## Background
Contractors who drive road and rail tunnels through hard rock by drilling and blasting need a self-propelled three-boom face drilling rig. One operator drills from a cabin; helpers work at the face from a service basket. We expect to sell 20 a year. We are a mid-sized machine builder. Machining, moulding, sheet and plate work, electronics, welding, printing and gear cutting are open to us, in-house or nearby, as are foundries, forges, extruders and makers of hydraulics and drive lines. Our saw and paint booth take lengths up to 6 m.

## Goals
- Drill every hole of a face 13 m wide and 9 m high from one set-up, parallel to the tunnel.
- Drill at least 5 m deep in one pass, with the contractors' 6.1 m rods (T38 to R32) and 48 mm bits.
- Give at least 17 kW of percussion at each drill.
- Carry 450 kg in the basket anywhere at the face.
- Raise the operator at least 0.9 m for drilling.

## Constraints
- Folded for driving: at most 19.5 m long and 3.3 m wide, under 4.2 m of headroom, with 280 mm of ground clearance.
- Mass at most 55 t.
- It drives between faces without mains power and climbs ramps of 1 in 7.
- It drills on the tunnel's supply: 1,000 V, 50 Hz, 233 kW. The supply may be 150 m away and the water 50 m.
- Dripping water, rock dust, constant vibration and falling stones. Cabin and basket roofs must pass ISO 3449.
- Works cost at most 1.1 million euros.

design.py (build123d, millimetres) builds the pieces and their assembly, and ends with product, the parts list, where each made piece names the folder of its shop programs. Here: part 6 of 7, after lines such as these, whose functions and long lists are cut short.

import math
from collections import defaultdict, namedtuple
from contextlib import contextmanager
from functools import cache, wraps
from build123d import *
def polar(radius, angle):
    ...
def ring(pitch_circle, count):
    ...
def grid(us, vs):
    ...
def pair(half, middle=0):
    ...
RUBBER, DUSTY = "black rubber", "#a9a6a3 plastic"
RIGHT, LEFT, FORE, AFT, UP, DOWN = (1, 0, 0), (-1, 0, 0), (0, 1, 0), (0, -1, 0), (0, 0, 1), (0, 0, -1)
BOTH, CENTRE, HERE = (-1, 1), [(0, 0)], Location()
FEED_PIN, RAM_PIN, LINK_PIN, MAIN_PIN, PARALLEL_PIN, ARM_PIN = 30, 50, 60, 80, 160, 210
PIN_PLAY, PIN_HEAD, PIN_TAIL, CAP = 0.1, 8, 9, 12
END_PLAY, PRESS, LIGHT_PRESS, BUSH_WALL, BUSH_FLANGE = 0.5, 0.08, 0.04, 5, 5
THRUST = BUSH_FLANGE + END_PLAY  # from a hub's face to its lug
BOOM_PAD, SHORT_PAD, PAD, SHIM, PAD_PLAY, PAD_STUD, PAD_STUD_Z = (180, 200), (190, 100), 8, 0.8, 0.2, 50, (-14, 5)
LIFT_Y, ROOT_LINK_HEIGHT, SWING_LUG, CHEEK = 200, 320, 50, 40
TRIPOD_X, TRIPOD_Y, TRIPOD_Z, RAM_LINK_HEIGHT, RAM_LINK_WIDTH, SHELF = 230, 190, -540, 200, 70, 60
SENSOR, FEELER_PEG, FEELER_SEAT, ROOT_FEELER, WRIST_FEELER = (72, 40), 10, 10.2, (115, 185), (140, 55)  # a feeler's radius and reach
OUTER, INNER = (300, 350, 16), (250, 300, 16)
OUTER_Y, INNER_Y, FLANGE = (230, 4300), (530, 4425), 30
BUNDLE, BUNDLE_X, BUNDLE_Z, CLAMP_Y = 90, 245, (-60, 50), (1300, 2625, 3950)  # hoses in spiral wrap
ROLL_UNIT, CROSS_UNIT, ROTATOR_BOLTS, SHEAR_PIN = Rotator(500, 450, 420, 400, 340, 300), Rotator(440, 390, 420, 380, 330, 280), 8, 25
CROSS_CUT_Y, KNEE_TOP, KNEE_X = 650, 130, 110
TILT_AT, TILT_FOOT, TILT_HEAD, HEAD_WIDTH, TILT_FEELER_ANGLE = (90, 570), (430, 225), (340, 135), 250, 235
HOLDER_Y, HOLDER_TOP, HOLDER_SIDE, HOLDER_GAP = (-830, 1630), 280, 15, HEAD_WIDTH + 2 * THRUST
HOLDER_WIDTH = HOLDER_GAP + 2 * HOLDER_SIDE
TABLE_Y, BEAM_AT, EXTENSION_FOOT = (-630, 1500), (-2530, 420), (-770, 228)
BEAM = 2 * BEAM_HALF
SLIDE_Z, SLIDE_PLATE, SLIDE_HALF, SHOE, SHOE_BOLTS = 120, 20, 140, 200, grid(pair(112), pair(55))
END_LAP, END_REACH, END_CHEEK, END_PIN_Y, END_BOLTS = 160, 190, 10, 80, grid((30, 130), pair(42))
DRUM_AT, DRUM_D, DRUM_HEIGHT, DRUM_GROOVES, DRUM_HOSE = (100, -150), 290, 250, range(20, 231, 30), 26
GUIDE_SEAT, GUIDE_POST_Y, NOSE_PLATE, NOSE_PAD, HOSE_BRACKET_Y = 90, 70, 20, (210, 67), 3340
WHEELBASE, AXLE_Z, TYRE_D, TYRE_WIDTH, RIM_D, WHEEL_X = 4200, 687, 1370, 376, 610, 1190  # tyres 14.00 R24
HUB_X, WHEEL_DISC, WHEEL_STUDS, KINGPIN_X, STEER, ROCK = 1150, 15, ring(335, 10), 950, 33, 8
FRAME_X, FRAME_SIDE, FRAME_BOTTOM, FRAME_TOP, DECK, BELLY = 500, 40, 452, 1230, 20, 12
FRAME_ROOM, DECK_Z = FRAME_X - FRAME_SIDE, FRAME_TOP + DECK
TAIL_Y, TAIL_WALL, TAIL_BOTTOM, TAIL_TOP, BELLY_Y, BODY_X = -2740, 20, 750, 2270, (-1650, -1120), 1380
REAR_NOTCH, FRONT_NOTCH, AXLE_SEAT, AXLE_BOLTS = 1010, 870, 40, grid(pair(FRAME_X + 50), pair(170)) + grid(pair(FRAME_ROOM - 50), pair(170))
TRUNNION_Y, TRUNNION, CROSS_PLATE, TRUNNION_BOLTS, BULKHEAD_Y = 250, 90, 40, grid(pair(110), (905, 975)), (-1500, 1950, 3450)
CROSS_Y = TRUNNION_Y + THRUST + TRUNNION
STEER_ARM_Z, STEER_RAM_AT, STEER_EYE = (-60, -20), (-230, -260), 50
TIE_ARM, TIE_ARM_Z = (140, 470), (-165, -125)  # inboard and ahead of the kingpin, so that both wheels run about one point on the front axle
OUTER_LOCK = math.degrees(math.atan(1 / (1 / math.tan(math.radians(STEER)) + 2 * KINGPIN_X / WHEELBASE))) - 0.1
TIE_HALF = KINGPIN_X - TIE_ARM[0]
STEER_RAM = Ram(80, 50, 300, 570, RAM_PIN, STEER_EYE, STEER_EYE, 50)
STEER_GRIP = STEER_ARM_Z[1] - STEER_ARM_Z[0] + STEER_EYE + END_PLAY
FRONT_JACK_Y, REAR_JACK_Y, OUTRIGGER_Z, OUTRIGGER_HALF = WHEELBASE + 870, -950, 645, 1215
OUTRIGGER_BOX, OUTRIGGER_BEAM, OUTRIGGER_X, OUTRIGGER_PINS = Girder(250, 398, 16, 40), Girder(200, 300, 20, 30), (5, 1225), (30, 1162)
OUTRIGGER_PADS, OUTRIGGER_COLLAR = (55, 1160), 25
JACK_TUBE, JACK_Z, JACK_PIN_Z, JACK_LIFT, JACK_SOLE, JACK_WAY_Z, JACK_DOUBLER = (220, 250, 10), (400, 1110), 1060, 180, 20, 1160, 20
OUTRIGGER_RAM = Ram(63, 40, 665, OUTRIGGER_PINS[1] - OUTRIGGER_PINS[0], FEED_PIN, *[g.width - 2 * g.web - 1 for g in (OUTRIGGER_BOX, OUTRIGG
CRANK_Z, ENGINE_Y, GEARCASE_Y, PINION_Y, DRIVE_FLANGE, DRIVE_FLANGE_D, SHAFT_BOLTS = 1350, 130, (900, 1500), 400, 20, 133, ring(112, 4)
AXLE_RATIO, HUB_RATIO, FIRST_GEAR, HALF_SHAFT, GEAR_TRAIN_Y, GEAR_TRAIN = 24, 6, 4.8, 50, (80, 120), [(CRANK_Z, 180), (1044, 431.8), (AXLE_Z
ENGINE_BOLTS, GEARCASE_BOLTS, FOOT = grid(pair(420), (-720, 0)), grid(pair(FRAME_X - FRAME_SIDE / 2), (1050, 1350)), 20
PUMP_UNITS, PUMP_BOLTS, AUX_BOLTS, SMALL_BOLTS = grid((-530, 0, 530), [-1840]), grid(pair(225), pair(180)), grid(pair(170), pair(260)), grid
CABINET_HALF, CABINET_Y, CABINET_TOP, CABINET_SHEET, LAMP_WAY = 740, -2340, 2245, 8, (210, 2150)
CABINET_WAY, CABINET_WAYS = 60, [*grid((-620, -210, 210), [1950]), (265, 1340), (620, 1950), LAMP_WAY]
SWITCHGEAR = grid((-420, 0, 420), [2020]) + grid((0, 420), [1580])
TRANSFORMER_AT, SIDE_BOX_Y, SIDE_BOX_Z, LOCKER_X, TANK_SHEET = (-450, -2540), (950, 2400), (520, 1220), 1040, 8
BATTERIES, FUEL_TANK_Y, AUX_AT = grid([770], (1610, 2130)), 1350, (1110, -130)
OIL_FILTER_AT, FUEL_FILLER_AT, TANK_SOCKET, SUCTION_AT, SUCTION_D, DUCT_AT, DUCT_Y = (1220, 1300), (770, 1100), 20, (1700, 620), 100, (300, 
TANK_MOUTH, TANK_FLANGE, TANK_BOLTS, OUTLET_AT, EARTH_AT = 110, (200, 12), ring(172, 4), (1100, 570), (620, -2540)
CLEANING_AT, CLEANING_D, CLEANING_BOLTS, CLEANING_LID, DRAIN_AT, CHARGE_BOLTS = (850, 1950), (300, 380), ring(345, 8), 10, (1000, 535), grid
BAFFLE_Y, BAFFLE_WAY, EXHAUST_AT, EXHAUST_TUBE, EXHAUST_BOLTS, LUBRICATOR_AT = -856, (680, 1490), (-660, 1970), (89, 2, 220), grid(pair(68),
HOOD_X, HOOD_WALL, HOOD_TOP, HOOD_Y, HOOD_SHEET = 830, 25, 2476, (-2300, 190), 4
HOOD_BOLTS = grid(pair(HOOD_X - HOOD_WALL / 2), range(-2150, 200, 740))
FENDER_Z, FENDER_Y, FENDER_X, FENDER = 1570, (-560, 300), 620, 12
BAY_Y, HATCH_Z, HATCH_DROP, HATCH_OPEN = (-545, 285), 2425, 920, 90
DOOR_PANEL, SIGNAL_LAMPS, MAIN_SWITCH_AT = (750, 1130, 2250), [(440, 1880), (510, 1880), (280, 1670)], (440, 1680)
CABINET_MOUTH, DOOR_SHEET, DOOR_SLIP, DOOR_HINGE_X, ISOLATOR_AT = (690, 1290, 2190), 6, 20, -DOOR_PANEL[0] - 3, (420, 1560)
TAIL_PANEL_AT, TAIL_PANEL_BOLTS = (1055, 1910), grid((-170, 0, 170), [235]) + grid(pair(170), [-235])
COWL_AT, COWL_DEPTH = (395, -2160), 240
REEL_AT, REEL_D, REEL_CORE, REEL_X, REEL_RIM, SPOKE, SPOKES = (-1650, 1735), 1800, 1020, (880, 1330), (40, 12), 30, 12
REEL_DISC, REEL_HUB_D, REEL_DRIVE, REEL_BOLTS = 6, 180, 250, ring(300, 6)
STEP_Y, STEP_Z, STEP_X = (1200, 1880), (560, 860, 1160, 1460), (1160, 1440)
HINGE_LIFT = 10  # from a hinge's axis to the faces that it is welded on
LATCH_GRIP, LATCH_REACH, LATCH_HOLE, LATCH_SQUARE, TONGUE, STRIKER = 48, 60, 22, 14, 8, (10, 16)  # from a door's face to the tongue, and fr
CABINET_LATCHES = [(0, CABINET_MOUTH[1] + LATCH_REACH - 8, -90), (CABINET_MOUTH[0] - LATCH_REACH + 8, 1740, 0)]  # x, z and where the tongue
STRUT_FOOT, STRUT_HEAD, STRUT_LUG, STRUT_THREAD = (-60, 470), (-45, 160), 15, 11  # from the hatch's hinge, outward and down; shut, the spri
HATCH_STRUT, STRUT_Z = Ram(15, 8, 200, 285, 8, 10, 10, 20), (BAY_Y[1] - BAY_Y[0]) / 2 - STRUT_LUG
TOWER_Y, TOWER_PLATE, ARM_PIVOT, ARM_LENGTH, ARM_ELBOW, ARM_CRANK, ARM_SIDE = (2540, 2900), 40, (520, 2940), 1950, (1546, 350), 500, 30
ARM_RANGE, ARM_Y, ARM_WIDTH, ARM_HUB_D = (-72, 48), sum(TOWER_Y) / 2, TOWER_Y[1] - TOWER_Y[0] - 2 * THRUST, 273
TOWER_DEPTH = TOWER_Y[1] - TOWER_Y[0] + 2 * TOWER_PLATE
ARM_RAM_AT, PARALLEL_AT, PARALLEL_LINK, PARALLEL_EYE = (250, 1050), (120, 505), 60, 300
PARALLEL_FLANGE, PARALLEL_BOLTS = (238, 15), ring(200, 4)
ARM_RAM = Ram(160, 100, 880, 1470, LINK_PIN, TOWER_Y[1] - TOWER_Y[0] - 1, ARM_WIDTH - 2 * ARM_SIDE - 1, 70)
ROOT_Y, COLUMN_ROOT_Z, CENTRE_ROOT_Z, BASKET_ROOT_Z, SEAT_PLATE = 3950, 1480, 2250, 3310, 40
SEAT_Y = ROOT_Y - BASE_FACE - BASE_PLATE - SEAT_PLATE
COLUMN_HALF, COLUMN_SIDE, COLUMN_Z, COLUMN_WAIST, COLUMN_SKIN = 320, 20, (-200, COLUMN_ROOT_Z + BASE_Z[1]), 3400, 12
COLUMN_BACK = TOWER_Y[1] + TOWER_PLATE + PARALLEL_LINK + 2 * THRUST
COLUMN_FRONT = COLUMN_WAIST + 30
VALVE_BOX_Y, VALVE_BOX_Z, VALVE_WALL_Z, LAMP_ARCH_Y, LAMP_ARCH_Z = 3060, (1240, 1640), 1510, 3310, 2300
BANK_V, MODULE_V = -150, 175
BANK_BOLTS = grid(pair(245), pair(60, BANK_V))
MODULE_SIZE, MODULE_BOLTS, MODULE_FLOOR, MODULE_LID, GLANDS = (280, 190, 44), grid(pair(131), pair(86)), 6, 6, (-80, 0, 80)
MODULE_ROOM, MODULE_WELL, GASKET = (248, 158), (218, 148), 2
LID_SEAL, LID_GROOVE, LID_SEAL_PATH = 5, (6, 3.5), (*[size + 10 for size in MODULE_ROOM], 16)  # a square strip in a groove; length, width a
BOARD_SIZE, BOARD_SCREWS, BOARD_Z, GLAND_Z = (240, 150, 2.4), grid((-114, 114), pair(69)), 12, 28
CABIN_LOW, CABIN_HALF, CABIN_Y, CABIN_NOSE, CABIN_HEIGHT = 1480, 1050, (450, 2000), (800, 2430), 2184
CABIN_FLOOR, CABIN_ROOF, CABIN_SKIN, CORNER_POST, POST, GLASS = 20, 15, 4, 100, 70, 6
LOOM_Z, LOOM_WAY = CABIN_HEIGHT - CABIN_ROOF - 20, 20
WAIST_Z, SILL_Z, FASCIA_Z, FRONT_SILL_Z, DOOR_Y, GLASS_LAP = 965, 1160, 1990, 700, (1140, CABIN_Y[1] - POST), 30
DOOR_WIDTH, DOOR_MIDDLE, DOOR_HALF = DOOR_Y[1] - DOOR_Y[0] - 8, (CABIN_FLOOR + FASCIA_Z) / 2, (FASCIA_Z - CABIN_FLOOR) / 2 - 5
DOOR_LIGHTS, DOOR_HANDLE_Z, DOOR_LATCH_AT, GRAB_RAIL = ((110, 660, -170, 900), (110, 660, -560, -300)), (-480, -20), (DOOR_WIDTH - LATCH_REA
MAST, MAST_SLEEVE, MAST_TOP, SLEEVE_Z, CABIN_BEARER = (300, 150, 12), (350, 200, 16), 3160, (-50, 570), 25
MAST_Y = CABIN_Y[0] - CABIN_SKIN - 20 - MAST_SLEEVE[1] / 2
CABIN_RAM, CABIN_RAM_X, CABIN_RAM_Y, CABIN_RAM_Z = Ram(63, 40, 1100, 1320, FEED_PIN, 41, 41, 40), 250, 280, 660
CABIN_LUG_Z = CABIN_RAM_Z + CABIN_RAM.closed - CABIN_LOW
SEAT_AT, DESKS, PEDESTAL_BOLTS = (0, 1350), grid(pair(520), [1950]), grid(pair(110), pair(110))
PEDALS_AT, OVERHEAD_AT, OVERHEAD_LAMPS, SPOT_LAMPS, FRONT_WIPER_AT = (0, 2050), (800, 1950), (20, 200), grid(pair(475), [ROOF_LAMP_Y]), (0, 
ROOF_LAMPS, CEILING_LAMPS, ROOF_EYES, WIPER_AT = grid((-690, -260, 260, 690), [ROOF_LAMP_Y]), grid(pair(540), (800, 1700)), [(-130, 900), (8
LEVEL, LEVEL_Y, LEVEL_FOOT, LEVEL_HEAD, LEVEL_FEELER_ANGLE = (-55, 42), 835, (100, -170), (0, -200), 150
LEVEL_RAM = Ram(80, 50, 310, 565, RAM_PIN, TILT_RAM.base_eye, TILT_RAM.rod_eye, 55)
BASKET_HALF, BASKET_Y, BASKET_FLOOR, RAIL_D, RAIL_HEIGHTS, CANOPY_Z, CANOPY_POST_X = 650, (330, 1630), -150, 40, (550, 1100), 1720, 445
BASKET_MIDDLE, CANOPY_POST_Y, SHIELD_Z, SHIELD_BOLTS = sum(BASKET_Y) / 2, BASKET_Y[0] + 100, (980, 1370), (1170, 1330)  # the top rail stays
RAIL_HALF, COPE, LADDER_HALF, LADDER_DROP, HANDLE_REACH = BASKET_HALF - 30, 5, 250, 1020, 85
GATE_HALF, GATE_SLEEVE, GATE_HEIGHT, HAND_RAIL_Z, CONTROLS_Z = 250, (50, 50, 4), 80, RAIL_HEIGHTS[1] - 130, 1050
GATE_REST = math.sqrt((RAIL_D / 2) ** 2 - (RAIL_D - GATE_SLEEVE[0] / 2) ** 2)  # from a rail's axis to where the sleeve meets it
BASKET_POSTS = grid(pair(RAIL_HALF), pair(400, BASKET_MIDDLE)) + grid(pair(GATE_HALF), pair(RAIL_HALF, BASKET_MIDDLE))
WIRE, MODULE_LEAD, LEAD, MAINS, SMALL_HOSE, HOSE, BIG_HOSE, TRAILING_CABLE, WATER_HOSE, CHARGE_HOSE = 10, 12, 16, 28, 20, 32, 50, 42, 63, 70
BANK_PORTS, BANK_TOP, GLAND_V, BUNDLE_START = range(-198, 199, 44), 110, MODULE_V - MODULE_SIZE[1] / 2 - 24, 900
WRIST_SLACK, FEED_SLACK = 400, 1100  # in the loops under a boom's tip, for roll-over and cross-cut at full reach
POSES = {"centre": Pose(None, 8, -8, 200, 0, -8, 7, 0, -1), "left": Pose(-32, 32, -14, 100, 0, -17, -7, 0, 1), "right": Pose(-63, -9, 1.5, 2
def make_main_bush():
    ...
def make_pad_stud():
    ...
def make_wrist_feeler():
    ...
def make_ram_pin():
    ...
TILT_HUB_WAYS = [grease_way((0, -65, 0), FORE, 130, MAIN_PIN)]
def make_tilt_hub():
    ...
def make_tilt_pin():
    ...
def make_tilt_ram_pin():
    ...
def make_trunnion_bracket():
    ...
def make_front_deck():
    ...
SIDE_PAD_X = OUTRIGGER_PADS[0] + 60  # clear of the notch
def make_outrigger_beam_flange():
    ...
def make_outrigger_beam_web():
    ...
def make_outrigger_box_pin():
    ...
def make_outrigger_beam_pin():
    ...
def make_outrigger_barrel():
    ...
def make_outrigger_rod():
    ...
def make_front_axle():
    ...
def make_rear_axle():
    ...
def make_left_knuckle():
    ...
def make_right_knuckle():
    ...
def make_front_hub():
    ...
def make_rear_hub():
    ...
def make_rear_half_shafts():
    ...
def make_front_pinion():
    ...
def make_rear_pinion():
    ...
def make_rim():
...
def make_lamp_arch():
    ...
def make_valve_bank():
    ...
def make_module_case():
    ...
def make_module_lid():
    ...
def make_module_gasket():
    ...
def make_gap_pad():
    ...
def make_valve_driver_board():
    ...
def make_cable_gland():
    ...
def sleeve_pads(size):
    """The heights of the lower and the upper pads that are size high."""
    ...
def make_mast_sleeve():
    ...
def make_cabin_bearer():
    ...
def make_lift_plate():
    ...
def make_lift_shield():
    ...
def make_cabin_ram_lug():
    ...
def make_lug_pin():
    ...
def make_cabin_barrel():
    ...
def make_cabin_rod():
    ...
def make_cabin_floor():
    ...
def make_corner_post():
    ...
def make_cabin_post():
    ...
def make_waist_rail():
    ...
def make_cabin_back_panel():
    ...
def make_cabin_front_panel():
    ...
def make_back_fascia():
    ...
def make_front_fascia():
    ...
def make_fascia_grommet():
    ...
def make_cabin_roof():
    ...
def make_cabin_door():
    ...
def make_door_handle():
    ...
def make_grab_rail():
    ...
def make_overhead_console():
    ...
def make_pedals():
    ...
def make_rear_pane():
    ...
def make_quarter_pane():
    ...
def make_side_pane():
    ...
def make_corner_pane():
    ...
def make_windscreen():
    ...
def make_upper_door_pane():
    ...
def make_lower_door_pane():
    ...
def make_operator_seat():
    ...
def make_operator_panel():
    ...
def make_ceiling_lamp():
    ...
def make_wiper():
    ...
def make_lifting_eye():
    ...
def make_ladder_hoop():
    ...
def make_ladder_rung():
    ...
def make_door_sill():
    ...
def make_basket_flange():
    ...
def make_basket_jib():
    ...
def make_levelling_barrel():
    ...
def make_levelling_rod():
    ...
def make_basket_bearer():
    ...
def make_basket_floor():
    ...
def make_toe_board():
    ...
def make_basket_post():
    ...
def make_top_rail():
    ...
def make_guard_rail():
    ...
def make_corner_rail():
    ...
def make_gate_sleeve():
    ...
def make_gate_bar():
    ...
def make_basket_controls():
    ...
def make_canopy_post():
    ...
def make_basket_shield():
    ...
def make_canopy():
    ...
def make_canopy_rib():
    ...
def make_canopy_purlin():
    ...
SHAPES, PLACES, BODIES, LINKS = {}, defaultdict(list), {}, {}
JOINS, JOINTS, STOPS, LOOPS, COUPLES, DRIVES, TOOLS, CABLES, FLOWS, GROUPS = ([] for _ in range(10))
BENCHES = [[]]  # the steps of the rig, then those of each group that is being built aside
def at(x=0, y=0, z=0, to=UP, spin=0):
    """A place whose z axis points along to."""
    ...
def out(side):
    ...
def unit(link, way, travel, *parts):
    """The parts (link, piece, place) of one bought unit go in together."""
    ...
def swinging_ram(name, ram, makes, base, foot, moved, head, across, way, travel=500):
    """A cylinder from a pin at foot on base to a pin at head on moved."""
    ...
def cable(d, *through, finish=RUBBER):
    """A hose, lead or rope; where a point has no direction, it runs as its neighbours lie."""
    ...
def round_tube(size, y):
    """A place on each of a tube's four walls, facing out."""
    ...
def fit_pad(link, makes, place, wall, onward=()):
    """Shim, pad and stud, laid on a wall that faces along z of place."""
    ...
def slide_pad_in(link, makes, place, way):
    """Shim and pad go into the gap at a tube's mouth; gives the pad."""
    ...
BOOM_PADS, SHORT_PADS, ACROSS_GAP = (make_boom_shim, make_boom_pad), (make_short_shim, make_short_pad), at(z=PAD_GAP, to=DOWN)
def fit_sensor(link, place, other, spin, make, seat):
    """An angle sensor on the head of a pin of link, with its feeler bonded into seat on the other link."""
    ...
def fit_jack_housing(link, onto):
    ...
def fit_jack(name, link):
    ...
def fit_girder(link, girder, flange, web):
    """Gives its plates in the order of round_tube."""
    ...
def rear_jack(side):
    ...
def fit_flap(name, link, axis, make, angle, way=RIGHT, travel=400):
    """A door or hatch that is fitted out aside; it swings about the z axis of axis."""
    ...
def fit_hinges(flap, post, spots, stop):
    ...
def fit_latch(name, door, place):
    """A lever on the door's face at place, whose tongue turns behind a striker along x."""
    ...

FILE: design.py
def fit_strut(name, fixed, hatch):
    """114 Nm of spring hold the hatch open against 72 of weight; 80 N at the hand hold shut it."""
    middle = STRUT_Z - HATCH_STRUT.base_eye / 2
    hatch.entry["holds_by"] = swinging_ram(name, HATCH_STRUT, (make_gas_spring_tube, make_gas_spring_rod), hatch, (*STRUT_HEAD, middle), fixed, (*STRUT_FOOT, middle), UP, DOWN, 30)
    for link, spot in ((fixed, STRUT_FOOT), (hatch, STRUT_HEAD)):
        link.push(make_shoulder_screw, at(*spot, STRUT_Z, DOWN), 30)


def fit_jacks(rig):
    for s, hand in zip(BOTH, ("left", "right")):
        box = rig.shifted(at(0, FRONT_JACK_Y, OUTRIGGER_Z, spin=90 - 90 * s))
        slide = box.joint("slide", f"{hand} outrigger", HERE, RIGHT, OUTRIGGER_RAM.stroke, (0, OUTRIGGER_RAM.stroke))
        jack, foot = slide.shifted(at(OUTRIGGER_X[1] + JACK_TUBE[0] / 2, 0, -OUTRIGGER_Z)), at(OUTRIGGER_PINS[0], spin=-90)
        with slide.aside(f"{hand} outrigger", RIGHT, OUTRIGGER_HALF + 50):
            beam = fit_girder(slide, OUTRIGGER_BEAM, make_outrigger_beam_flange, make_outrigger_beam_web)
            fit_jack_housing(jack, beam)
            ram = unit(slide, LEFT, 1200, (box, make_outrigger_barrel, foot), (slide, make_outrigger_rod, foot))
            slide.push(make_outrigger_beam_pin, at(OUTRIGGER_PINS[1], to=FORE), 220, press=[*beam[:2], ram[1]])
            for place, wall in zip(round_tube(OUTRIGGER_BEAM, SIDE_PAD_X)[:2] + round_tube(OUTRIGGER_BEAM, OUTRIGGER_PADS[0])[2:], beam):
                fit_pad(slide, SHORT_PADS, at(spin=-90) * place, wall)
        for place, wall in zip(round_tube(OUTRIGGER_BEAM, OUTRIGGER_PADS[1]), [*rig.box[:2][::s], *rig.box[2:]]):
            seat = at(spin=-90) * place * ACROSS_GAP
            pad = slide_pad_in(box, SHORT_PADS, seat, RIGHT)
            box.push(make_pad_stud, seat, 80, DOWN, press=[wall, pad])
        box.pin(make_outrigger_box_pin, FEED_PIN, OUTRIGGER_BOX.width, at(OUTRIGGER_PINS[0], to=(0, -s, 0)))
        slide.driven(ram, 40000, 46000, 100)
        slide.stopped(ram)
        fit_jack(f"{hand} front jack", jack)
        fit_jack(f"{hand} rear jack", rig.shifted(rear_jack(s)))


def fit_wheel(hub):
    unit(hub, UP, 500, (hub, make_rim, HERE), (hub, make_tyre, at(z=WHEEL_X - HUB_X)))
    hub.bolts(20, 45, [at(u, v, WHEEL_DISC) for u, v in WHEEL_STUDS])


def fit_shaft(link, make, start, end, way):
    link.put(make, at(0, start + DRIVE_FLANGE, 0, FORE), way, 800)
    for y, to in ((start + DRIVE_FLANGE + 12, FORE), (end - DRIVE_FLANGE - 12, AFT)):
        yield [at(x, y, z, to) for x, z in SHAFT_BOLTS]


def fit_drive_line(rig):
    line = rig.joint("hinge", "drive line", at(z=AXLE_Z), FORE)
    crank = rig.joint("hinge", "crankshaft", at(z=CRANK_Z), FORE)
    front = rig.shifted(at(0, WHEELBASE, AXLE_Z))
    rear = rig.joint("hinge", "axle rocking", at(z=AXLE_Z), FORE, 0, pair(ROCK), holds_by="load")
    knuckles = [rear.joint("hinge", "steering", at(-KINGPIN_X), UP, 0, (-STEER, OUTER_LOCK)), rear.joint("hinge", "right knuckle", at(KINGPIN_X), UP)]  # the inner wheel turns 33 degrees either way
    halves, idler = rear.joint("hinge", "rear half shafts", HERE, LEFT), rig.joint("hinge", "idler", at(0, GEARCASE_Y[0], GEAR_TRAIN[1][0]), FORE)
    hands = list(zip(BOTH, ("left", "right"), knuckles))
    wheels = [front.joint("hinge", f"{hand} front wheel", at(s * HUB_X, to=out(s)), (0, 0, -s)) for s, hand, _ in hands]
    wheels += [knuckle_link.joint("hinge", f"{hand} rear wheel", at(s * (HUB_X - KINGPIN_X), to=out(s)), (0, 0, -s)) for s, hand, knuckle_link in hands]
    _, pinion, *hubs = unit(front, DOWN, 700, (front, make_front_axle, HERE), (line, make_front_pinion, at(0, WHEELBASE - PINION_Y, 0, AFT)), *[(w, make_front_hub, HERE) for w in wheels[:2]])
    rig.bolts(24, 80, [at(x, WHEELBASE + y, FRONT_NOTCH - AXLE_SEAT - 45, DOWN) for x, y in AXLE_BOLTS])
    eye_z = STEER_ARM_Z[1] + END_PLAY + STEER_EYE / 2
    with rear.aside("rear axle", DOWN, 700):
        beam, rear_pinion, shafts, _, _, *rear_hubs = unit(rear, UP, 100, (rear, make_rear_axle, HERE), (line, make_rear_pinion, at(0, PINION_Y, 0, FORE)), (halves, make_rear_half_shafts, HERE),
                                                           (knuckles[0], make_left_knuckle, HERE), (knuckles[1], make_right_knuckle, HERE), *[(w, make_rear_hub, HERE) for w in wheels[2:]])
        for s in BOTH:
            with rig.aside(f"trunnion bracket {s}", (0, s, 0), 250):
                bracket = rig.put(make_trunnion_bracket, at(0, s * (CROSS_Y - TRUNNION / 2)))
                rig.push(make_arm_bush, at(0, s * (CROSS_Y - TRUNNION), AXLE_Z, (0, s, 0)), 120, DOWN, press=bracket)
        ram = swinging_ram("steering", STEER_RAM, (make_steering_barrel, make_steering_rod), rear, (*STEER_RAM_AT, eye_z), knuckles[0], (0, STEER_RAM_AT[1], eye_z), UP, UP)
        for link, x, y in ((knuckles[0], 0, STEER_RAM_AT[1]), (rear, *STEER_RAM_AT)):
            link.pin(make_steering_pin, RAM_PIN, STEER_GRIP, at(x, y, STEER_ARM_Z[0] + STEER_GRIP / 2, DOWN))
    for s in BOTH:
        rig.bolts(24, 80, [at(x, s * (CROSS_Y + CROSS_PLATE), z, (0, s, 0)) for x, z in TRUNNION_BOLTS], travel=420)
    rear.stopped([beam, "Frame side-2"], [beam, "Frame side-1"])
    knuckles[0].driven(ram, 14000, 16500, 15)
    engine = unit(rig, UP, 1500, (rig, make_engine, HERE), (crank, make_engine_output, at(0, ENGINE_Y, 0, FORE)))
    for s in BOTH:
        rig.bolts(20, 40, [at(x, y, DECK_Z + FOOT) for x, y in ENGINE_BOLTS if s * x > 0])
        rig.then((s * 120, 0, 0), (0, 0, 1500))
    flanges = [(crank, bolts) for bolts in fit_shaft(crank, make_engine_shaft, ENGINE_Y, GEARCASE_Y[0], FORE)]
    gears = unit(rig, UP, 1000, (rig, make_transmission, HERE), (line, make_transmission_output, at(0, GEARCASE_Y[1], 0, FORE)), (crank, make_transmission_input, at(0, GEARCASE_Y[0], 0, AFT)),
                 (idler, make_transmission_idler, HERE))
    rig.bolts(20, 45, [at(x, y, FRAME_TOP + FOOT) for x, y in GEARCASE_BOLTS])
    flanges += [(line, bolts) for bolts in fit_shaft(line, make_rear_propeller_shaft, PINION_Y, GEARCASE_Y[0], DOWN)]
    flanges += [(line, bolts) for bolts in fit_shaft(line, make_front_propeller_shaft, GEARCASE_Y[1], WHEELBASE - PINION_Y, DOWN)]
    for link, places in flanges:
        for place in places:
            x, y, _ = place.position
            link.bolts(12, 30, [place])
            link.then((3.5 * x, 0, 0), *([(0, 700 - y, 0), (0, 0, 1500)] if link is crank else [(0, 0, -400), (50 * x, 0, 0)]))
    tie = knuckles[0].joint("hinge", "tie rod", at(*TIE_ARM, TIE_ARM_Z[0] - END_PLAY - STEER_EYE / 2), UP)
    tie.put(make_tie_rod, at(TIE_HALF), DOWN)
    LOOPS.append({"between": [tie.name, knuckles[1].name], "at": tuple(tie.point(2 * TIE_HALF, 0, 0)), "axis": UP})
    for s, _, link in hands:
        link.pin(make_steering_pin, RAM_PIN, STEER_GRIP, at(-s * TIE_ARM[0], TIE_ARM[1], TIE_ARM_Z[1] - STEER_GRIP / 2, DOWN))
    wheels[0].driven(engine, 20000, 26000, 120)  # first gear; each wheel takes a quarter
    drop = -GEAR_TRAIN[2][1] / GEAR_TRAIN[1][1]
    stages = [(line, wheels[0], AXLE_RATIO, pinion, hubs[0]), (wheels[1], line, 1 / AXLE_RATIO, hubs[1], pinion), (idler, line, drop, gears[3], gears[1]), (crank, idler, FIRST_GEAR / drop, gears[2], gears[3]),
              (halves, line, HUB_RATIO / AXLE_RATIO, shafts, rear_pinion), *[(wheel, halves, 1 / HUB_RATIO, hub, shafts) for wheel, hub in zip(wheels[2:], rear_hubs)]]
    COUPLES.extend({"follows": link.name, "drive": drive.name, "ratio": ratio, "between": parts, "unit": True} for link, drive, ratio, *parts in stages)
    return wheels

def fit_stud(link, make, place, grip=0, travel=40):
    """A unit on an M12 stud: screwed into a plate, or held by a nut behind a sheet of that grip."""
    copy = link.push(make, place, travel)
    if grip:
        link.nuts(12, [place * at(z=-grip, to=DOWN)])
    return copy


def fit_boxed(link, make, place, travel, length=20, *onward):
    link.push(make, place, travel)
    link.then(*onward)
    link.bolts(8, length, [place * Pos(u, v, 10) for u, v in SMALL_BOLTS], travel=travel)
    link.then(*onward)


def fit_oil_supply(rig):
    pump = rig.shifted(at(-FRAME_ROOM, *SUCTION_AT))
    pump.put(make_charge_pump, HERE, DOWN, 400)
    pump.bolts(12, 35, [at(FOOT, y, z, RIGHT) for y, z in CHARGE_BOLTS])
    for s in BOTH:
        rig.push(make_drain_plug, at(s * FRAME_ROOM, *DRAIN_AT, out(-s)))
    fit_boxed(rig, make_lubricator, at(*LUBRICATOR_AT, DECK_Z), 2500, 25)


def fit_power(rig):
    for (x, z), make in zip(CABINET_WAYS, [make_cabinet_grommet] * 4 + [make_supply_grommet, make_loom_grommet]):
        rig.push(make, at(x, CABINET_Y, z, AFT), 500, snap="Cabinet-1")
    for x, y in PUMP_UNITS:
        rig.put(make_pump_unit, at(x, y, DECK_Z), UP, 1300)
        rig.bolts(20, 40, [at(x + u, y + v, DECK_Z + FOOT) for u, v in PUMP_BOLTS])
    with rig.aside("exhaust", LEFT):
        rig.put(make_exhaust_flange, at(-HOOD_X, *EXHAUST_AT), RIGHT, 450, weld=rig.put(make_exhaust_pipe, at(0, *EXHAUST_AT)))
    rig.bolts(8, 20, [at(-HOOD_X - 6, EXHAUST_AT[0] + y, EXHAUST_AT[1], LEFT) for y, _ in EXHAUST_BOLTS])
    for k, s, hand, make in ((1, -1, "left", make_booster_and_cooler), (2, 1, "right", make_compressor)):
        stand = rig.shifted(at(s * AUX_AT[0], AUX_AT[1], FENDER_Z + FENDER))
        stand.put(make, HERE, out(s), 600)
        for row in BOTH:
            stand.bolts(12, 35, [at(u, v, FOOT) for u, v in AUX_BOLTS if v * row > 0])
            stand.then((0, 60 * row, 0), (600 * s, 0, 0))
        axis = at(s * (BODY_X + HINGE_LIFT), sum(BAY_Y) / 2, HATCH_Z, spin=90 - 90 * s) * Rot(-90, 0, 0)
        rig.put(make_strut_lug, axis * at(*STRUT_FOOT, STRUT_Z), out(s), weld=f"Side bay-{k}")
        with fit_flap(f"{hand} hatch", rig, axis, make_side_hatch, HATCH_OPEN * (s > 0)) as hatch:
            hatch.put(make_strut_lug, at(*STRUT_HEAD, STRUT_Z), LEFT, weld=hatch.leaf)
        fit_hinges(hatch, f"Hatch rail-{k}", (-320, 0, 320), f"Side bay-{k}")
        fit_strut(f"{hand} hatch spring", hatch.fixed, hatch)
    socket = SIDE_BOX_Z[1] + TANK_SHEET + TANK_SOCKET
    for make, place in ((make_oil_filter, at(0, sum(SIDE_BOX_Y), spin=180) * at(*OIL_FILTER_AT, socket)), (make_fuel_filler, at(*FUEL_FILLER_AT, socket))):
        rig.push(make, place, 450)
        rig.bolts(10, 25, [place * Pos(u, v, TANK_FLANGE[1]) for u, v in TANK_BOLTS])
    lid = rig.shifted(at(0, sum(SIDE_BOX_Y), spin=180) * at(*CLEANING_AT, socket))
    lid.put(make_cleaning_gasket)
    lid.put(make_cleaning_lid, at(z=0.8 * GASKET))
    lid.bolts(10, 25, [at(u, v, 0.8 * GASKET + CLEANING_LID) for u, v in CLEANING_BOLTS])
    rig.bolts(10, 20, [at(*EARTH_AT, DECK_Z)], travel=80)  # earth stud
    rig.then((0, -600, 0))
    for x, y in BATTERIES:
        fit_boxed(rig, make_battery, at(x, y, SIDE_BOX_Z[0]), 800)
    fit_boxed(rig, make_transformer, at(*TRANSFORMER_AT, DECK_Z), 80, 25, (0, -600, 0))
    for (x, z), make in zip(SWITCHGEAR, [make_motor_starter] * 3 + [make_charger, make_main_breaker]):
        fit_boxed(rig, make, at(x, CABINET_Y, z, AFT), 500)


def fit_cabinet_door(rig):
    """Gives the door, with the carrier's x and z on its face."""
    wall, face = "Tail wall-1", TAIL_Y - TAIL_WALL
    for z in (DOOR_PANEL[1] + 10, DOOR_PANEL[2] - 10):
        stop = rig.put(make_door_stop, at(0, face, z), AFT, weld=wall)
    for x, z, spin in CABINET_LATCHES:
        rig.put(make_striker, at(x, TAIL_Y, z, AFT, spin) * at(LATCH_REACH - 5, to=RIGHT), FORE, 20, weld=wall)
        rig.then((-100, 0, 100), (0, -400, 0))
    rig.put(make_door_gasket, at(0, face), AFT, glue=wall)
    axis = at(DOOR_HINGE_X, face - 2 * DOOR_SHEET - HINGE_LIFT, spin=-90)
    skin = axis.inverse() * at(0, face - 2 * DOOR_SHEET)
    with fit_flap("cabinet door", rig, axis, make_cabinet_door, 0, (0, -1, 1), DOOR_SLIP) as door:
        for hand, (x, z, spin) in zip(("lower", "side"), CABINET_LATCHES):
            fit_latch(f"{hand} cabinet latch", door, skin * at(x, 0, z, AFT, spin))
        for (x, z), make in zip([*SIGNAL_LAMPS, MAIN_SWITCH_AT, ISOLATOR_AT], (make_red_lamp, make_green_lamp, make_white_lamp, make_emergency_stop, make_isolator_handle)):
            fit_stud(door, make, skin * at(x, 0, z, AFT), DOOR_SHEET, 300)
    door.then((400, 0, 0))
    fit_hinges(door, rig.put(make_hinge_strip, at(DOOR_HINGE_X, face), AFT, weld=wall), (1280, 1690, 2100), stop)
    return door.shifted(skin)


def fit_covers(rig):
    face, top = TAIL_Y - TAIL_WALL - 4, HOOD_TOP + HOOD_SHEET
    for s in BOTH:
        lid = rig.shifted(at(s * TAIL_PANEL_AT[0], face, TAIL_PANEL_AT[1]))
        with lid.aside(f"tail panel {s}", AFT):
            lid.put(make_tail_panel, at(0, 2))
            fit_stud(lid, make_tail_lamp, at(z=130, to=AFT), 4)
        lid.bolts(10, 20, [at(x, 0, z, AFT) for x, z in TAIL_PANEL_BOLTS])
    with rig.aside("hood top"):
        hood = rig.put(make_hood_top)
        for x in pair(COWL_AT[0]):
            cowl = rig.put(make_lamp_cowl, at(x, COWL_AT[1], top), weld=hood)
            rig.put(make_cowl_back, at(x, COWL_AT[1] + COWL_DEPTH / 2 + 3, top), weld=[cowl, hood])
        for x in pair(COWL_AT[0]):
            fit_stud(rig, make_work_lamp, at(x, COWL_AT[1], top, spin=180), HOOD_SHEET)
        fit_stud(rig, make_camera, at(0, COWL_AT[1], top), HOOD_SHEET)
    rig.bolts(10, 20, [at(x, y, top) for x, y in HOOD_BOLTS])


def fit_reel(name, rig, side, motor, rotor, load, strand):
    place = at(side * HOOD_X, *REEL_AT, out(side), 90)
    reel = rig.joint("hinge", name, place, UP, 30)
    reel.driven(unit(reel, UP, 700, (rig, motor, place), (reel, rotor, HERE)), 2000, 2400, 60)
    rig.bolts(16, 40, [place * Pos(u, v, 20) for u, v in REEL_BOLTS])
    with reel.aside(name, UP, 700):
        web = reel.put(make_reel_web)
        core = reel.put(make_reel_core, weld=web)
        for z, way in ((REEL_INNER, DOWN), (REEL_OUTER, UP)):
            flange = reel.put(make_reel_flange, at(z=z, spin=180 / SPOKES), way, weld=core)
            reel.put(make_reel_rim, at(z=z), way, weld=flange)
        spokes = [reel.put(make_reel_spoke, at(z=z + (REEL_DISC + SPOKE) / 2, spin=(k + 0.5) * 360 / SPOKES), weld=flange) for k in range(SPOKES)]
        reel.put(make_reel_boss, at(z=z + REEL_DISC / 2 + SPOKE), weld=spokes)
    reel.bolts(16, 35, [at(u, v, REEL_DRIVE + 12) for u, v in REEL_BOLTS])
    BENCHES[-1].append({"put": [reel.carry(load)], "in_place": "wound"})
    rim = REEL_CORE / 2  # the pack's inner end goes round the flange to the slip rings or the swivel
    cable(strand, reel.via(9, 0, REEL_DRIVE, UP), reel.via(170, 0, REEL_OUTER - 50), reel.via(rim - 20, 0, REEL_OUTER + 16 + strand / 2, RIGHT), reel.via(rim + 130, 0, REEL_OUTER - 47, DOWN))


def fit_tower(rig, sides):
    rig.put(make_tower_back, at(0, TOWER_Y[0] - TOWER_PLATE / 2), UP, 500, weld=sides)
    front = rig.put(make_tower_front, at(0, TOWER_Y[1] + TOWER_PLATE / 2), UP, 500, weld=sides)
    deck = rig.put(make_front_deck, at(z=DECK_Z - DECK / 2), weld=[*sides, "Nose deck-1"])
    cheeks = [rig.put(make_tower_cheek, at(s * (COLUMN_HALF - 15)), weld=[front, deck]) for s in BOTH]
    rig.put(make_tower_yoke, at(0, COLUMN_BACK + TOWER_PLATE / 2), UP, 400, weld=cheeks)
    for z in (CENTRE_ROOT_Z, BASKET_ROOT_Z):
        rig.put(make_boom_seat, at(0, SEAT_Y + SEAT_PLATE / 2, z), FORE, weld=cheeks)


def fit_valves(name, wall):
    """A valve bank and its driver module on a wall that faces along z."""
    wall.put(make_valve_bank, at(0, BANK_V), UP, 400)
    wall.bolts(10, 25, [at(u, v, 12) for u, v in BANK_BOLTS])
    module = wall.shifted(at(0, MODULE_V))
    with module.aside(f"{name} driver module", UP, 400):
        module.put(make_module_case)
        module.put(make_gap_pad)
        module.put(make_valve_driver_board, at(z=BOARD_Z))
        module.bolts(3, 8, [at(u, v, BOARD_Z + BOARD_SIZE[2]) for u, v in BOARD_SCREWS])
        for x in GLANDS:
            module.push(make_cable_gland, at(x, -MODULE_SIZE[1] / 2, GLAND_Z, AFT))
    module.put(make_module_gasket, at(z=MODULE_SIZE[2] - LID_GROOVE[1]))
    module.put(make_module_lid, at(z=MODULE_SIZE[2]))
    module.bolts(6, 60, [at(u, v, MODULE_SIZE[2] + MODULE_LID) for u, v in MODULE_BOLTS])
    return wall


def fit_parallel_pin(link, x, z, *onward):
    face = COLUMN_BACK + TOWER_PLATE
    link.push(make_parallel_pin, at(x, face, z, AFT), 170, DOWN)
    if onward:
        link.then(*onward)
    link.bolts(16, 40, [at(x + u, face + PARALLEL_FLANGE[1], z + v, FORE) for u, v in PARALLEL_BOLTS], travel=1200)


def fit_console_arm(name, rig, side, angle):
    """One arm with its cylinder, parallel link and column; gives the column."""
    turn, axis = at(spin=90 - 90 * side), (0, -side, 0)
    (x, z), (u, v), link_y = ARM_PIVOT, PARALLEL_AT, COLUMN_BACK - THRUST - PARALLEL_LINK / 2
    swing = rig.joint("hinge", f"{name} console arm", at(side * x, ARM_Y, z), axis, angle, ARM_RANGE)
    arm = swing.shifted(turn)
    column = swing.joint("hinge", f"{name} column", at(side * ARM_LENGTH), axis, -angle).shifted(at(0, -ARM_Y))
    link = rig.joint("hinge", f"{name} parallel link", at(side * (x + u), link_y, z + v), axis, angle)
    LOOPS.append({"between": [link.name, column.name], "at": tuple(column.point(side * u, link_y, v)), "axis": FORE})
    foot = (side * ARM_RAM_AT[0], ARM_Y, ARM_RAM_AT[1])
    swing.driven(swinging_ram(f"{name} console", ARM_RAM, (make_console_barrel, make_console_rod), rig, foot, arm, (ARM_CRANK, 0, 0), axis, UP, 2600), 190000, 230000, 4)  # with the arm level
    rig.pin(make_tower_ram_pin, LINK_PIN, TOWER_DEPTH, at(*foot, FORE))
    bar = link.shifted(turn)
    with rig.aside(f"{name} parallel link", out(side)):
        eyes = bar.put(make_parallel_link)
        for reach in (0, ARM_LENGTH):
            bar.bushes(make_parallel_bush, eyes, PARALLEL_LINK, at(reach, to=FORE))
        bar.nipples(PARALLEL_WAYS)
    fit_parallel_pin(rig, side * (x + u), z + v)
    with arm.aside(f"{name} console arm", (0.6, 0, 0.8), 1000):
        plates = [arm.put(make_arm_side, at(0, (ARM_SIDE - ARM_WIDTH) / 2))]
        flanges = [arm.put(make, HERE, FORE, weld=plates[0]) for make in (make_arm_back, make_arm_belly)]  # their ends are welded to the hubs over a root gap
        plates.append(arm.put(make_arm_side, at(0, (ARM_WIDTH - ARM_SIDE) / 2), FORE, weld=flanges))
        hubs = [arm.push(make_arm_hub, at(reach, to=FORE, spin=0 if reach else 180), 400, weld=plates) for reach in (0, ARM_LENGTH)]
        for reach, hub in zip((0, ARM_LENGTH), hubs):
            arm.bushes(make_arm_bush, hub, ARM_WIDTH, at(reach, to=FORE))
            arm.nipples(ARM_HUB_WAYS, at(reach, to=FORE, spin=0 if reach else 180))
        with column.aside(f"{name} column", FORE):
            back = column.put(make_column_back, at(0, COLUMN_BACK + TOWER_PLATE / 2) * turn)
            sides = [column.put(make_column_side, at(s * (COLUMN_HALF - COLUMN_SIDE / 2)), FORE, weld=back) for s in BOTH]
            front = column.put(make_column_front, at(0, COLUMN_FRONT - 15), FORE, weld=sides)
            hub = column.push(make_column_hub, at(0, TOWER_Y[1], 0, FORE), 600, weld=[back, front])
            column.put(make_column_lug, at(0, TOWER_Y[1] + TOWER_PLATE / 2) * turn, AFT, weld=hub)
            column.put(make_boom_seat, at(0, SEAT_Y + SEAT_PLATE / 2, COLUMN_ROOT_Z), FORE, weld=sides)
            skin = column.put(make_column_skin, HERE, (0, -1, 1), weld=sides)
            box = [column.put(make_valve_box_side, at(s * COLUMN_HALF), AFT, weld=skin) for s in BOTH]
            column.put(make_lamp_arch, at(0, LAMP_ARCH_Y), weld=box)
            fit_stud(column, make_work_lamp, at(0, LAMP_ARCH_Y, LAMP_ARCH_Z + 10), 10)
            column.wall = fit_valves(name, column.shifted(at(0, COLUMN_WAIST - COLUMN_SKIN, VALVE_WALL_Z, AFT)))
            column.put(make_valve_hood, HERE, AFT)
            column.bolts(8, 16, [at(u, VALVE_BOX_Y - 3, v, AFT) for u, v in VALVE_HOOD_BOLTS])
        length = COLUMN_FRONT + 10 - TOWER_Y[0]
        column.pin(make_column_pin, ARM_PIN, length, at(0, TOWER_Y[0] + length / 2, 0, AFT))
    rig.pin(make_arm_pin, ARM_PIN, TOWER_DEPTH, at(side * x, ARM_Y, z, FORE))
    arm.pin(make_crank_pin, LINK_PIN, ARM_WIDTH, at(ARM_CRANK, to=FORE))
    fit_parallel_pin(column, side * u, v, (0, 0, 50), (0, 1200, 0))
    return column


def fit_cabin(rig):
    cabin = rig.joint("slide", "cabin lift", at(z=CABIN_LOW), UP, CABIN_RAM.stroke, (0, CABIN_RAM.stroke))
    back, shoulder = CABIN_Y
    for x in pair(CABIN_RAM_X):
        ram = unit(rig, UP, 1500, (rig, make_cabin_barrel, at(x, CABIN_RAM_Y, CABIN_RAM_Z, AFT)), (cabin, make_cabin_rod, at(x, CABIN_RAM_Y, CABIN_RAM_Z - CABIN_LOW, AFT)))
        rig.pin(make_lug_pin, FEED_PIN, 82, at(x, CABIN_RAM_Y, CABIN_RAM_Z, out(-x)))
    cabin.driven(ram, 50000, 60000, 80)  # two cylinders, relieved at 100 bar
    cabin.stopped(ram)
    with cabin.aside("cabin", UP, 1200):
        floor = cabin.put(make_cabin_floor)
        corners = [cabin.put(make_corner_post, at(x, back + CORNER_POST / 2), weld=floor) for x in pair(CABIN_HALF - CORNER_POST / 2)]
        spots = grid(pair(CABIN_HALF - POST / 2), (DOOR_Y[0] - POST / 2, shoulder - POST / 2)) + grid(pair(CABIN_NOSE[0] - POST / 2), [CABIN_NOSE[1] - POST / 2])
        posts = [cabin.put(make_cabin_post, at(x, y), weld=floor) for x, y in spots]
        rail = cabin.put(make_waist_rail, at(0, back + CORNER_POST / 2, SILL_Z - 100), AFT, weld=corners)
        roof = cabin.put(make_cabin_roof, at(z=CABIN_HEIGHT - CABIN_ROOF / 2), weld=corners + posts)
        wall = cabin.put(make_cabin_back_panel, HERE, AFT, 1600, weld=[floor, *corners])
        cabin.put(make_back_fascia, HERE, AFT, 1600, weld=corners)
        front = [cabin.put(make, HERE, FORE, 600, weld=posts[4:]) for make in (make_cabin_front_panel, make_front_fascia)]
        carrier = cabin.put(make_lift_plate, at(0, back - CABIN_SKIN - 10), AFT, weld=wall)
        slider = cabin.put(make_mast_sleeve, at(0, MAST_Y), AFT, weld=carrier)
        for x in pair((MAST_SLEEVE[0] + CABIN_BEARER) / 2):
            cabin.put(make_cabin_bearer, at(x), DOWN, 500, weld=[slider, floor])
        lugs = [cabin.put(make_cabin_ram_lug, at(x), AFT, weld=carrier) for x in (*pair(31, -CABIN_RAM_X), *pair(31, CABIN_RAM_X))]
        cabin.put(make_lift_shield, at(0, CABIN_RAM_Y - 58), AFT, weld=lugs)
        for s, *heights in zip(BOTH, *map(sleeve_pads, SHORT_PAD)):  # the pads lie across the broad walls and along the narrow ones
            narrow, broad = (round_tube(MAST, z) for z in heights)
            for place in (*[place * Rot(0, 0, 90) for place in narrow[:2]], *broad[2:]):
                fit_pad(cabin, SHORT_PADS, at(0, MAST_Y, 0, AFT) * place * ACROSS_GAP, slider, onward=[(0, 0, s * 400)])
        ladder = cabin.shifted(at(CABIN_HALF + 50, sum(STEP_Y) / 2))
        hoop = ladder.put(make_ladder_hoop, HERE, DOWN, weld=cabin.put(make_door_sill, HERE, RIGHT, weld=floor))
        for z in (-260, -520, -780):
            ladder.put(make_ladder_rung, at(z=z), RIGHT, weld=hoop)
        for make, (x, y) in zip((make_operator_panel, make_operator_panel, make_operator_seat), (*DESKS, SEAT_AT)):
            through_door = (0, 1505 - y, 0), (2500, 0, 0)
            cabin.put(make, at(x, y, CABIN_FLOOR), UP, 5)
            cabin.then(*through_door)
            cabin.bolts(12, 30, [at(x + u, y + v, CABIN_FLOOR + 10) for u, v in PEDESTAL_BOLTS], travel=50)
            cabin.then((0, 1580 - y, 0), through_door[1])
        striker = cabin.put(make_striker, at(CABIN_HALF - LATCH_GRIP, DOOR_Y[1], DOOR_MIDDLE + DOOR_LATCH_AT[1], RIGHT, -90), RIGHT, weld=posts[3])
        with fit_flap("cabin door", cabin, at(CABIN_HALF + HINGE_LIFT, DOOR_Y[0], DOOR_MIDDLE), make_cabin_door, 0) as door:
            door.put(make_door_handle, at(-HINGE_LIFT, DOOR_WIDTH - 50), RIGHT, weld=door.leaf)
        fit_hinges(door, posts[2], (-700, 0, 700), striker)
        fit_latch("cabin door latch", door, at(-HINGE_LIFT, *DOOR_LATCH_AT, RIGHT, 90))
        cabin.put(make_grab_rail, at(CABIN_HALF, shoulder - 20, FRONT_SILL_Z + 60), RIGHT, weld=posts[3])
        cabin.put(make_grab_rail, at(CABIN_HALF - 110, back - CABIN_SKIN, 150, spin=-90), AFT, weld=wall)
        cabin.put(make_overhead_console, HERE, DOWN, 400, weld=roof)
        cabin.then((0, -1500, 0))
        for x, make in zip(OVERHEAD_LAMPS, (make_green_lamp, make_red_lamp)):
            fit_stud(cabin, make, at(x, *OVERHEAD_AT, AFT), 3)
        fit_stud(cabin, make_pedals, at(*PEDALS_AT, CABIN_FLOOR))
        cabin.then((0, 0, 900), (0, 1500, 0))
        for x, y in CEILING_LAMPS:
            cabin.push(make_ceiling_lamp, at(x, y, CABIN_HEIGHT - CABIN_ROOF, DOWN), 250)
            cabin.then((0, 2500, 0))
        for x, y in ROOF_LAMPS + SPOT_LAMPS:
            cabin.push(make_fascia_grommet, at(x, CABIN_NOSE[1] + CABIN_SKIN, LOOM_Z, FORE), snap=front[1])
            fit_stud(cabin, make_spot_lamp if (x, y) in SPOT_LAMPS else make_work_lamp, at(x, y, CABIN_HEIGHT - CABIN_ROOF, DOWN, 180))
        for x, y in ROOF_EYES:
            cabin.push(make_lifting_eye, at(x, y, CABIN_HEIGHT))
            cabin.nuts(24, [at(x, y, CABIN_HEIGHT - CABIN_ROOF, DOWN)])
            cabin.then((0, 0, -400), (0, -1500, 0))
        flank = lambda s, y, z: at(s * CABIN_HALF, y, z, out(s), 90)
        cabin.push(make_rear_pane, at(0, back, (FASCIA_Z + SILL_Z - GLASS_LAP - 2) / 2, AFT), glue=[rail, *corners])
        fit_stud(cabin, make_wiper, at(WIPER_AT[0], back - CABIN_SKIN, WIPER_AT[1], AFT), CABIN_SKIN)
        cabin.push(make_side_pane, flank(-1, sum(DOOR_Y) / 2, (FASCIA_Z + WAIST_Z) / 2), glue=posts[:2])
        cabin.push(make_windscreen, at(0, CABIN_NOSE[1], (FASCIA_Z + FRONT_SILL_Z) / 2, FORE), glue=posts[4:])
        fit_stud(cabin, make_wiper, at(FRONT_WIPER_AT[0], CABIN_NOSE[1] + CABIN_SKIN, FRONT_WIPER_AT[1], FORE, 180), CABIN_SKIN)
        slant = math.degrees(math.atan2(CABIN_HALF - CABIN_NOSE[0], CABIN_NOSE[1] - shoulder))
        for s, corner, post in zip(BOTH, corners, posts[::2]):
            cabin.push(make_quarter_pane, flank(s, (back + CORNER_POST - GLASS_LAP + DOOR_Y[0] - POST + 18) / 2, (FASCIA_Z + WAIST_Z) / 2), glue=[corner, post])
            middle = at(s * (CABIN_HALF + CABIN_NOSE[0]) / 2, (shoulder + CABIN_NOSE[1]) / 2, (FASCIA_Z + FRONT_SILL_Z) / 2, spin=s * slant)
            cabin.push(make_corner_pane, middle * at(s * CABIN_SKIN, to=out(s), spin=90), glue=front)
        for make, (y0, y1, z0, z1) in zip((make_upper_door_pane, make_lower_door_pane), DOOR_LIGHTS):
            door.push(make, at(-HINGE_LIFT, (y0 + y1) / 2, (z0 + z1) / 2, RIGHT, 90), 10, glue=door.leaf)
            door.then((0, 0, -800 * (z1 > 0)), (100, 0, 0))  # from under the lever
    for x in pair(CABIN_RAM_X):
        cabin.pin(make_lug_pin, FEED_PIN, 82, at(x, CABIN_RAM_Y, CABIN_LUG_Z, out(-x)))
    return cabin

def fit_basket(tip, pose):
    basket = tip.joint("hinge", "basket levelling", at(0, LEVEL_Y), RIGHT, -pose.lift, LEVEL)
    deck = basket.shifted(at(z=BASKET_FLOOR))
    rise = HAND_RAIL_Z - RAIL_HEIGHTS[0] - 2 * GATE_REST - GATE_HEIGHT
    gate = deck.joint("slide", "basket gate", at(0, BASKET_MIDDLE + RAIL_HALF, RAIL_HEIGHTS[0] + GATE_REST), UP, 0, (0, rise), holds_by="hand")
    with tip.aside("basket jib", FORE):
        disc = tip.put(make_basket_flange, at(to=FORE))
        cheeks = [tip.put(make_basket_jib, at(s * (HEAD_WIDTH - FLANGE) / 2), FORE, weld=disc) for s in BOTH]
        hub = tip.push(make_tilt_hub, at(0, LEVEL_Y, 0, RIGHT), 300, weld=cheeks)
        tip.bushes(make_main_bush, hub, HEAD_WIDTH, at(0, LEVEL_Y, 0, RIGHT))
        tip.nipples(TILT_HUB_WAYS, at(0, LEVEL_Y, 0, RIGHT))
    tip.bolts(20, 60, [at(x, -FLANGE, z, AFT) for x, z in ring(ROLL_UNIT.flange_circle, ROTATOR_BOLTS)], singly=True)
    basket.driven(swinging_ram("basket levelling", LEVEL_RAM, (make_levelling_barrel, make_levelling_rod), tip, (0, *LEVEL_FOOT), basket, (0, *LEVEL_HEAD), RIGHT, DOWN), 12000, 14000, 8)
    tip.pin(make_ram_pin, RAM_PIN, HEAD_WIDTH, at(0, *LEVEL_FOOT, LEFT))
    with basket.aside("basket", FORE):
        floor = deck.put(make_basket_floor)
        for s, y in zip(BOTH, BASKET_Y):
            basket.put(make_basket_bearer, at(s * (HOLDER_GAP + HOLDER_SIDE) / 2), DOWN, weld=floor)
            deck.put(make_toe_board, at(0, y + 2.5 * s), weld=floor)
        posts = {deck.put(make_basket_post, at(x, y, spin=90 * (abs(x) < RAIL_HALF)), weld=floor): (x, y) for x, y in BASKET_POSTS}
        with gate.aside("basket gate", UP, 600):
            bar = gate.put(make_gate_bar, at(z=GATE_HEIGHT / 2))
            sleeves = [gate.put(make_gate_sleeve, at(s * GATE_HALF), out(s), weld=bar) for s in BOTH]
        tops = []
        for s in BOTH:
            near, half = [post for post, (_, y) in posts.items() if s * (y - BASKET_MIDDLE) > 0], at(0, BASKET_MIDDLE, spin=90 - 90 * s)
            tops.append(deck.put(make_top_rail, half * at(z=RAIL_HEIGHTS[1]), UP, 700, weld=near))
            upper = deck.put(make_guard_rail, half * at(z=HAND_RAIL_Z), (0, s, 0), 700, weld=near)
            if s < 0:
                deck.put(make_guard_rail, half * at(z=RAIL_HEIGHTS[0]), AFT, 700, weld=near)
            corner = [post for post, (x, y) in posts.items() if s * x > 0 and y > BASKET_MIDDLE]
            lower = deck.put(make_corner_rail, at(0, BASKET_MIDDLE, RAIL_HEIGHTS[0]) * Rot(0, 90 - 90 * s, 0), FORE, 700, weld=corner)
        gate.stopped([sleeves[1], lower], [sleeves[1], upper])
        masts = [deck.put(make_canopy_post, at(x, CANOPY_POST_Y), UP, 1200, weld=[floor, tops[0]]) for x in pair(CANOPY_POST_X)]
        roof = deck.put(make_canopy, at(z=CANOPY_Z), weld=masts)
        ribs = [deck.put(make_canopy_rib, at(x), DOWN, 150, weld=[roof, mast]) for x, mast in zip(pair(CANOPY_POST_X), masts)]
        deck.put(make_canopy_purlin, at(0, BASKET_Y[0] + 450, CANOPY_Z - 30), DOWN, weld=[roof, *ribs])
        deck.put(make_basket_shield, HERE, UP, 200)
        deck.then((0, -400, 0))
        for s in BOTH:
            deck.bolts(8, 16, [at(s * (CANOPY_POST_X + CORNER_POST / 2 + 2), CANOPY_POST_Y, z, out(s)) for z in SHIELD_BOLTS])
        for x, make in zip(pair(CANOPY_POST_X), (make_emergency_stop, make_basket_controls)):
            fit_stud(deck, make, at(x, CANOPY_POST_Y + CORNER_POST / 2, CONTROLS_Z, FORE))
            deck.then((0, 0, 250), (0, 1500, 0))
    basket.pin(make_tilt_pin, MAIN_PIN, HOLDER_WIDTH, at(to=RIGHT))
    fit_sensor(basket, at(-HOLDER_WIDTH / 2 - CAP, to=LEFT), tip.shifted(at(0, LEVEL_Y)), 90 - LEVEL_FEELER_ANGLE, make_wrist_feeler, cheeks[0])
    basket.pin(make_tilt_ram_pin, RAM_PIN, HOLDER_WIDTH, at(0, *LEVEL_HEAD, LEFT))
    TOOLS.append({"on": floor, "at": tuple(deck.point(0, BASKET_MIDDLE, 0)), "payload_kg": 450})
    return basket


def work_port(wall, section, e=0):
    """Where a hose leaves a valve bank; the sign of e picks the section's A or B port."""
    return wall.via(BANK_PORTS[section], BANK_V + 3 * e, BANK_TOP, UP)


def gland(wall, k):
    """Out of a driver module: 0 is its supply, 1 its coils, 2 its sensors."""
    return wall.via(GLANDS[k], GLAND_V, GLAND_Z, AFT), wall.via(GLANDS[k], GLAND_V - 45, 100, UP)


def backwards(*points):
    return [(link, point, way and -way) for link, point, way in reversed(points)]


def plumb_boom(name, wall, base, side, arched):
    """Hoses and sensor leads from a valve wall to the boom's root; gives the way of each bundle through the clamps."""
    outer, drills = LINKS[f"{name} lift"], name in POSES
    swing_z, lift_x = ROOT_LINK_HEIGHT / 2 + THRUST + SWING_LUG + CAP + SENSOR[1] / 2, OUTER[0] / 2 + CHEEK + CAP + SENSOR[1] / 2

    def over_root(u, rise):
        if arched:
            return base.via(u, -640 - rise / 3, 330, UP), base.via(0.7 * u + 60 * side, -330, 540 + rise + abs(u) / 3, FORE), base.via(0.5 * u + 300 * side, 400, 520 + rise)
        return base.via(side * (540 + u / 2), -120, 200 + rise, FORE), base.via(side * (680 + u / 2), 400, 420 + rise)

    def to_bundle(d, section, e, bundle, k):
        x, z = polar(28, 45 * k)
        cable(d, work_port(wall, section, e), *over_root(BANK_PORTS[section], 25 + 2 * e), outer.via(side * BUNDLE_X + x, BUNDLE_START, BUNDLE_Z[bundle] + z, FORE), finish=DUSTY if k % 3 else RUBBER)

    for k, (section, e) in enumerate(grid(range(3, 8) if drills else [3], pair(12))):  # roll-over, cross-cut, tilt, extension and feed, or the basket's levelling
        to_bundle(SMALL_HOSE, section, e, 0, k)
    for k, (section, e) in enumerate((grid((8, 9), pair(12)) + grid(range(6, 10), [0])) * drills):  # percussion and rotation; damper, water, drain and oil mist
        to_bundle(DRUM_HOSE, section, e, 1, k)
    for e in pair(12):
        for section, (s, hand) in enumerate(zip(BOTH, ("port", "starboard"))):
            tube = LINKS[f"{name} {hand} ram barrel"]
            cable(SMALL_HOSE, work_port(wall, section, e), *over_root(BANK_PORTS[section], 2 * e), outer.via(side * (410 + e), 560 + 20 * s, -150), outer.via(side * (350 + e), 680 + 20 * s, TRIPOD_Z - 140),
                  tube.via(side * 130 + e, -850, -260), tube.via(e, -235, -88, FORE))
        cable(SMALL_HOSE, work_port(wall, 2, e), *over_root(BANK_PORTS[2], 2 * e), outer.via(side * 40 + e, 130, 230), outer.via(e, 260, 105, FORE), outer.via(e, 410, 88, FORE))
    for z in BUNDLE_Z[:2 - drills]:
        cable(WIRE, *gland(wall, 2), *over_root(0, -40), outer.via(side * BUNDLE_X, BUNDLE_START, z, FORE))
    behind_sensor = base.via(0, -90, 360, DOWN) if arched else base.via(side * 70, -90, swing_z, out(-side))
    cable(WIRE, *gland(wall, 2), *over_root(0, -40)[:-1], behind_sensor, base.via(0, -SENSOR[0] / 2, swing_z, FORE))
    cable(WIRE, base.via(SENSOR[0] / 2, 0, swing_z, RIGHT), base.via(330, 110, 300), outer.via(lift_x, 0, SENSOR[0] / 2, DOWN))
    cable(WIRE, outer.via(lift_x, SENSOR[0] / 2, 0, FORE), outer.via(225, 130, 170), outer.via(70, 130, 200), outer.via(30, 260, 105, FORE), outer.via(30, 410, 88, FORE))
    return [[outer.via(side * BUNDLE_X, y, z, FORE) for y in (BUNDLE_START, *CLAMP_Y)] for z in BUNDLE_Z]


def hose_loop(outer, side, ahead, slack=0):
    """Hangs from the last clamp, and pays out the telescope's stroke and slack."""
    y = CLAMP_Y[-1] + ahead
    return [outer.via(side * x, y + v, z, way) for x, v, z, way in ((160 + ahead / 2, 300, -370, DOWN), (150, -80, -680, AFT), (140 - ahead, -460 - slack / 2, -990, DOWN), (100 - ahead, -60 - slack / 2, -1300, FORE))]


def plumb_wrist(name, tip, bundles, side):
    """Three slack bundles under the boom's tip: to the wrist, the rock drill and the feed's cylinder."""
    outer, knee, turret, holder, beam, tilt = (LINKS[f"{name} {part}"] for part in ("lift", "roll-over", "cross-cut", "tilt", "extension", "tilt barrel"))
    bracket_x, bracket_z, sensor_x = side * (DRUM_AT[0] + DRUM_D / 2), SLIDE_Z + SLIDE_PLATE, -HOLDER_WIDTH / 2 - CAP - SENSOR[1] / 2
    fork, fan = knee.via(0, 520, -520, (0, 0.3, 1)), beam.via(side * 300, HOSE_BRACKET_Y + 420, -100, UP)
    cable(BUNDLE, *bundles[0], *hose_loop(outer, side, 0, WRIST_SLACK), tip.via(0, 420, -1100), fork, finish=DUSTY)
    for d, start, ahead, x in ((BUNDLE, bundles[1], 100, 200), (BIG_HOSE, bundles[0][-1:], 180, 110)):
        cable(d, *start, *hose_loop(outer, side, ahead, FEED_SLACK), knee.via(side * x / 2, 800, -800, FORE), knee.via(side * x, 1600, -1300, FORE), holder.via(side * (x + 100), 1620, -1000), fan, finish=DUSTY)
    cable(LEAD, knee.via(0, 660, KNEE_TOP - FLANGE, DOWN), knee.via(side * 80, 800, -800))  # the sling through which the two slide
    for groove in DRUM_GROOVES:
        cable(DRUM_HOSE, fan, beam.via(bracket_x, HOSE_BRACKET_Y, bracket_z + groove, AFT))
    for e in pair(12):
        cable(SMALL_HOSE, fork, knee.via(230, 330 + e, -300), tip.via(300, 115 + e, -70), tip.via(ROLL_UNIT.body / 2 + 35, 115 + e, 0, LEFT))
        cable(SMALL_HOSE, fork, knee.via(240, 560 + e, -200), turret.via(300, e, -90), turret.via(CROSS_UNIT.body / 2 + 35, e, -15, LEFT))
        cable(SMALL_HOSE, fork, knee.via(e, 850, -250), tilt.via(e, -60, 150), tilt.via(e, 120, 84, DOWN))
        cable(SMALL_HOSE, fork, knee.via(-330, 480 + e, -100), holder.via(-300, -430 + e, -150), holder.via(-60, -600 + e, 0), holder.via(-62, EXTENSION_FOOT[0] + 105 + e, EXTENSION_FOOT[1] - 18, UP))
    for d, e in ((SMALL_HOSE, -12), (SMALL_HOSE, 12), (WIRE, -28)):  # the feed's cylinder and its length sensor
        cable(d, fan, beam.via(side * 105, HOSE_BRACKET_Y + 900, e, FORE), beam.via(side * 105, BEAM - 450, e, FORE), beam.via(side * 125, BEAM - 150, e - 150), beam.via(side * (32 + e), BEAM + 50, -110, UP),
              beam.via(side * (32 + e), BEAM - END_PIN_Y, -28 - d / 2, AFT))
    cable(WIRE, fork, knee.via(-300, 600, -100), holder.via(sensor_x - 90, 40, -130), holder.via(sensor_x, 0, -SENSOR[0] / 2, UP))
    cable(WIRE, holder.via(sensor_x, -SENSOR[0] / 2, 0, AFT), holder.via(-200, -400, -60), holder.via(-60, -570, 0), holder.via(-62, EXTENSION_FOOT[0] + 140, EXTENSION_FOOT[1] - 18, UP))
    cable(WIRE, fork, knee.via(230, 290, -300), tip.via(300, 80, -70), tip.via(ROLL_UNIT.body / 2 + 35, 80, 0, LEFT))
    cable(WIRE, fork, knee.via(240, 595, -200), turret.via(300, 35, -90), turret.via(CROSS_UNIT.body / 2 + 35, 35, -15, LEFT))
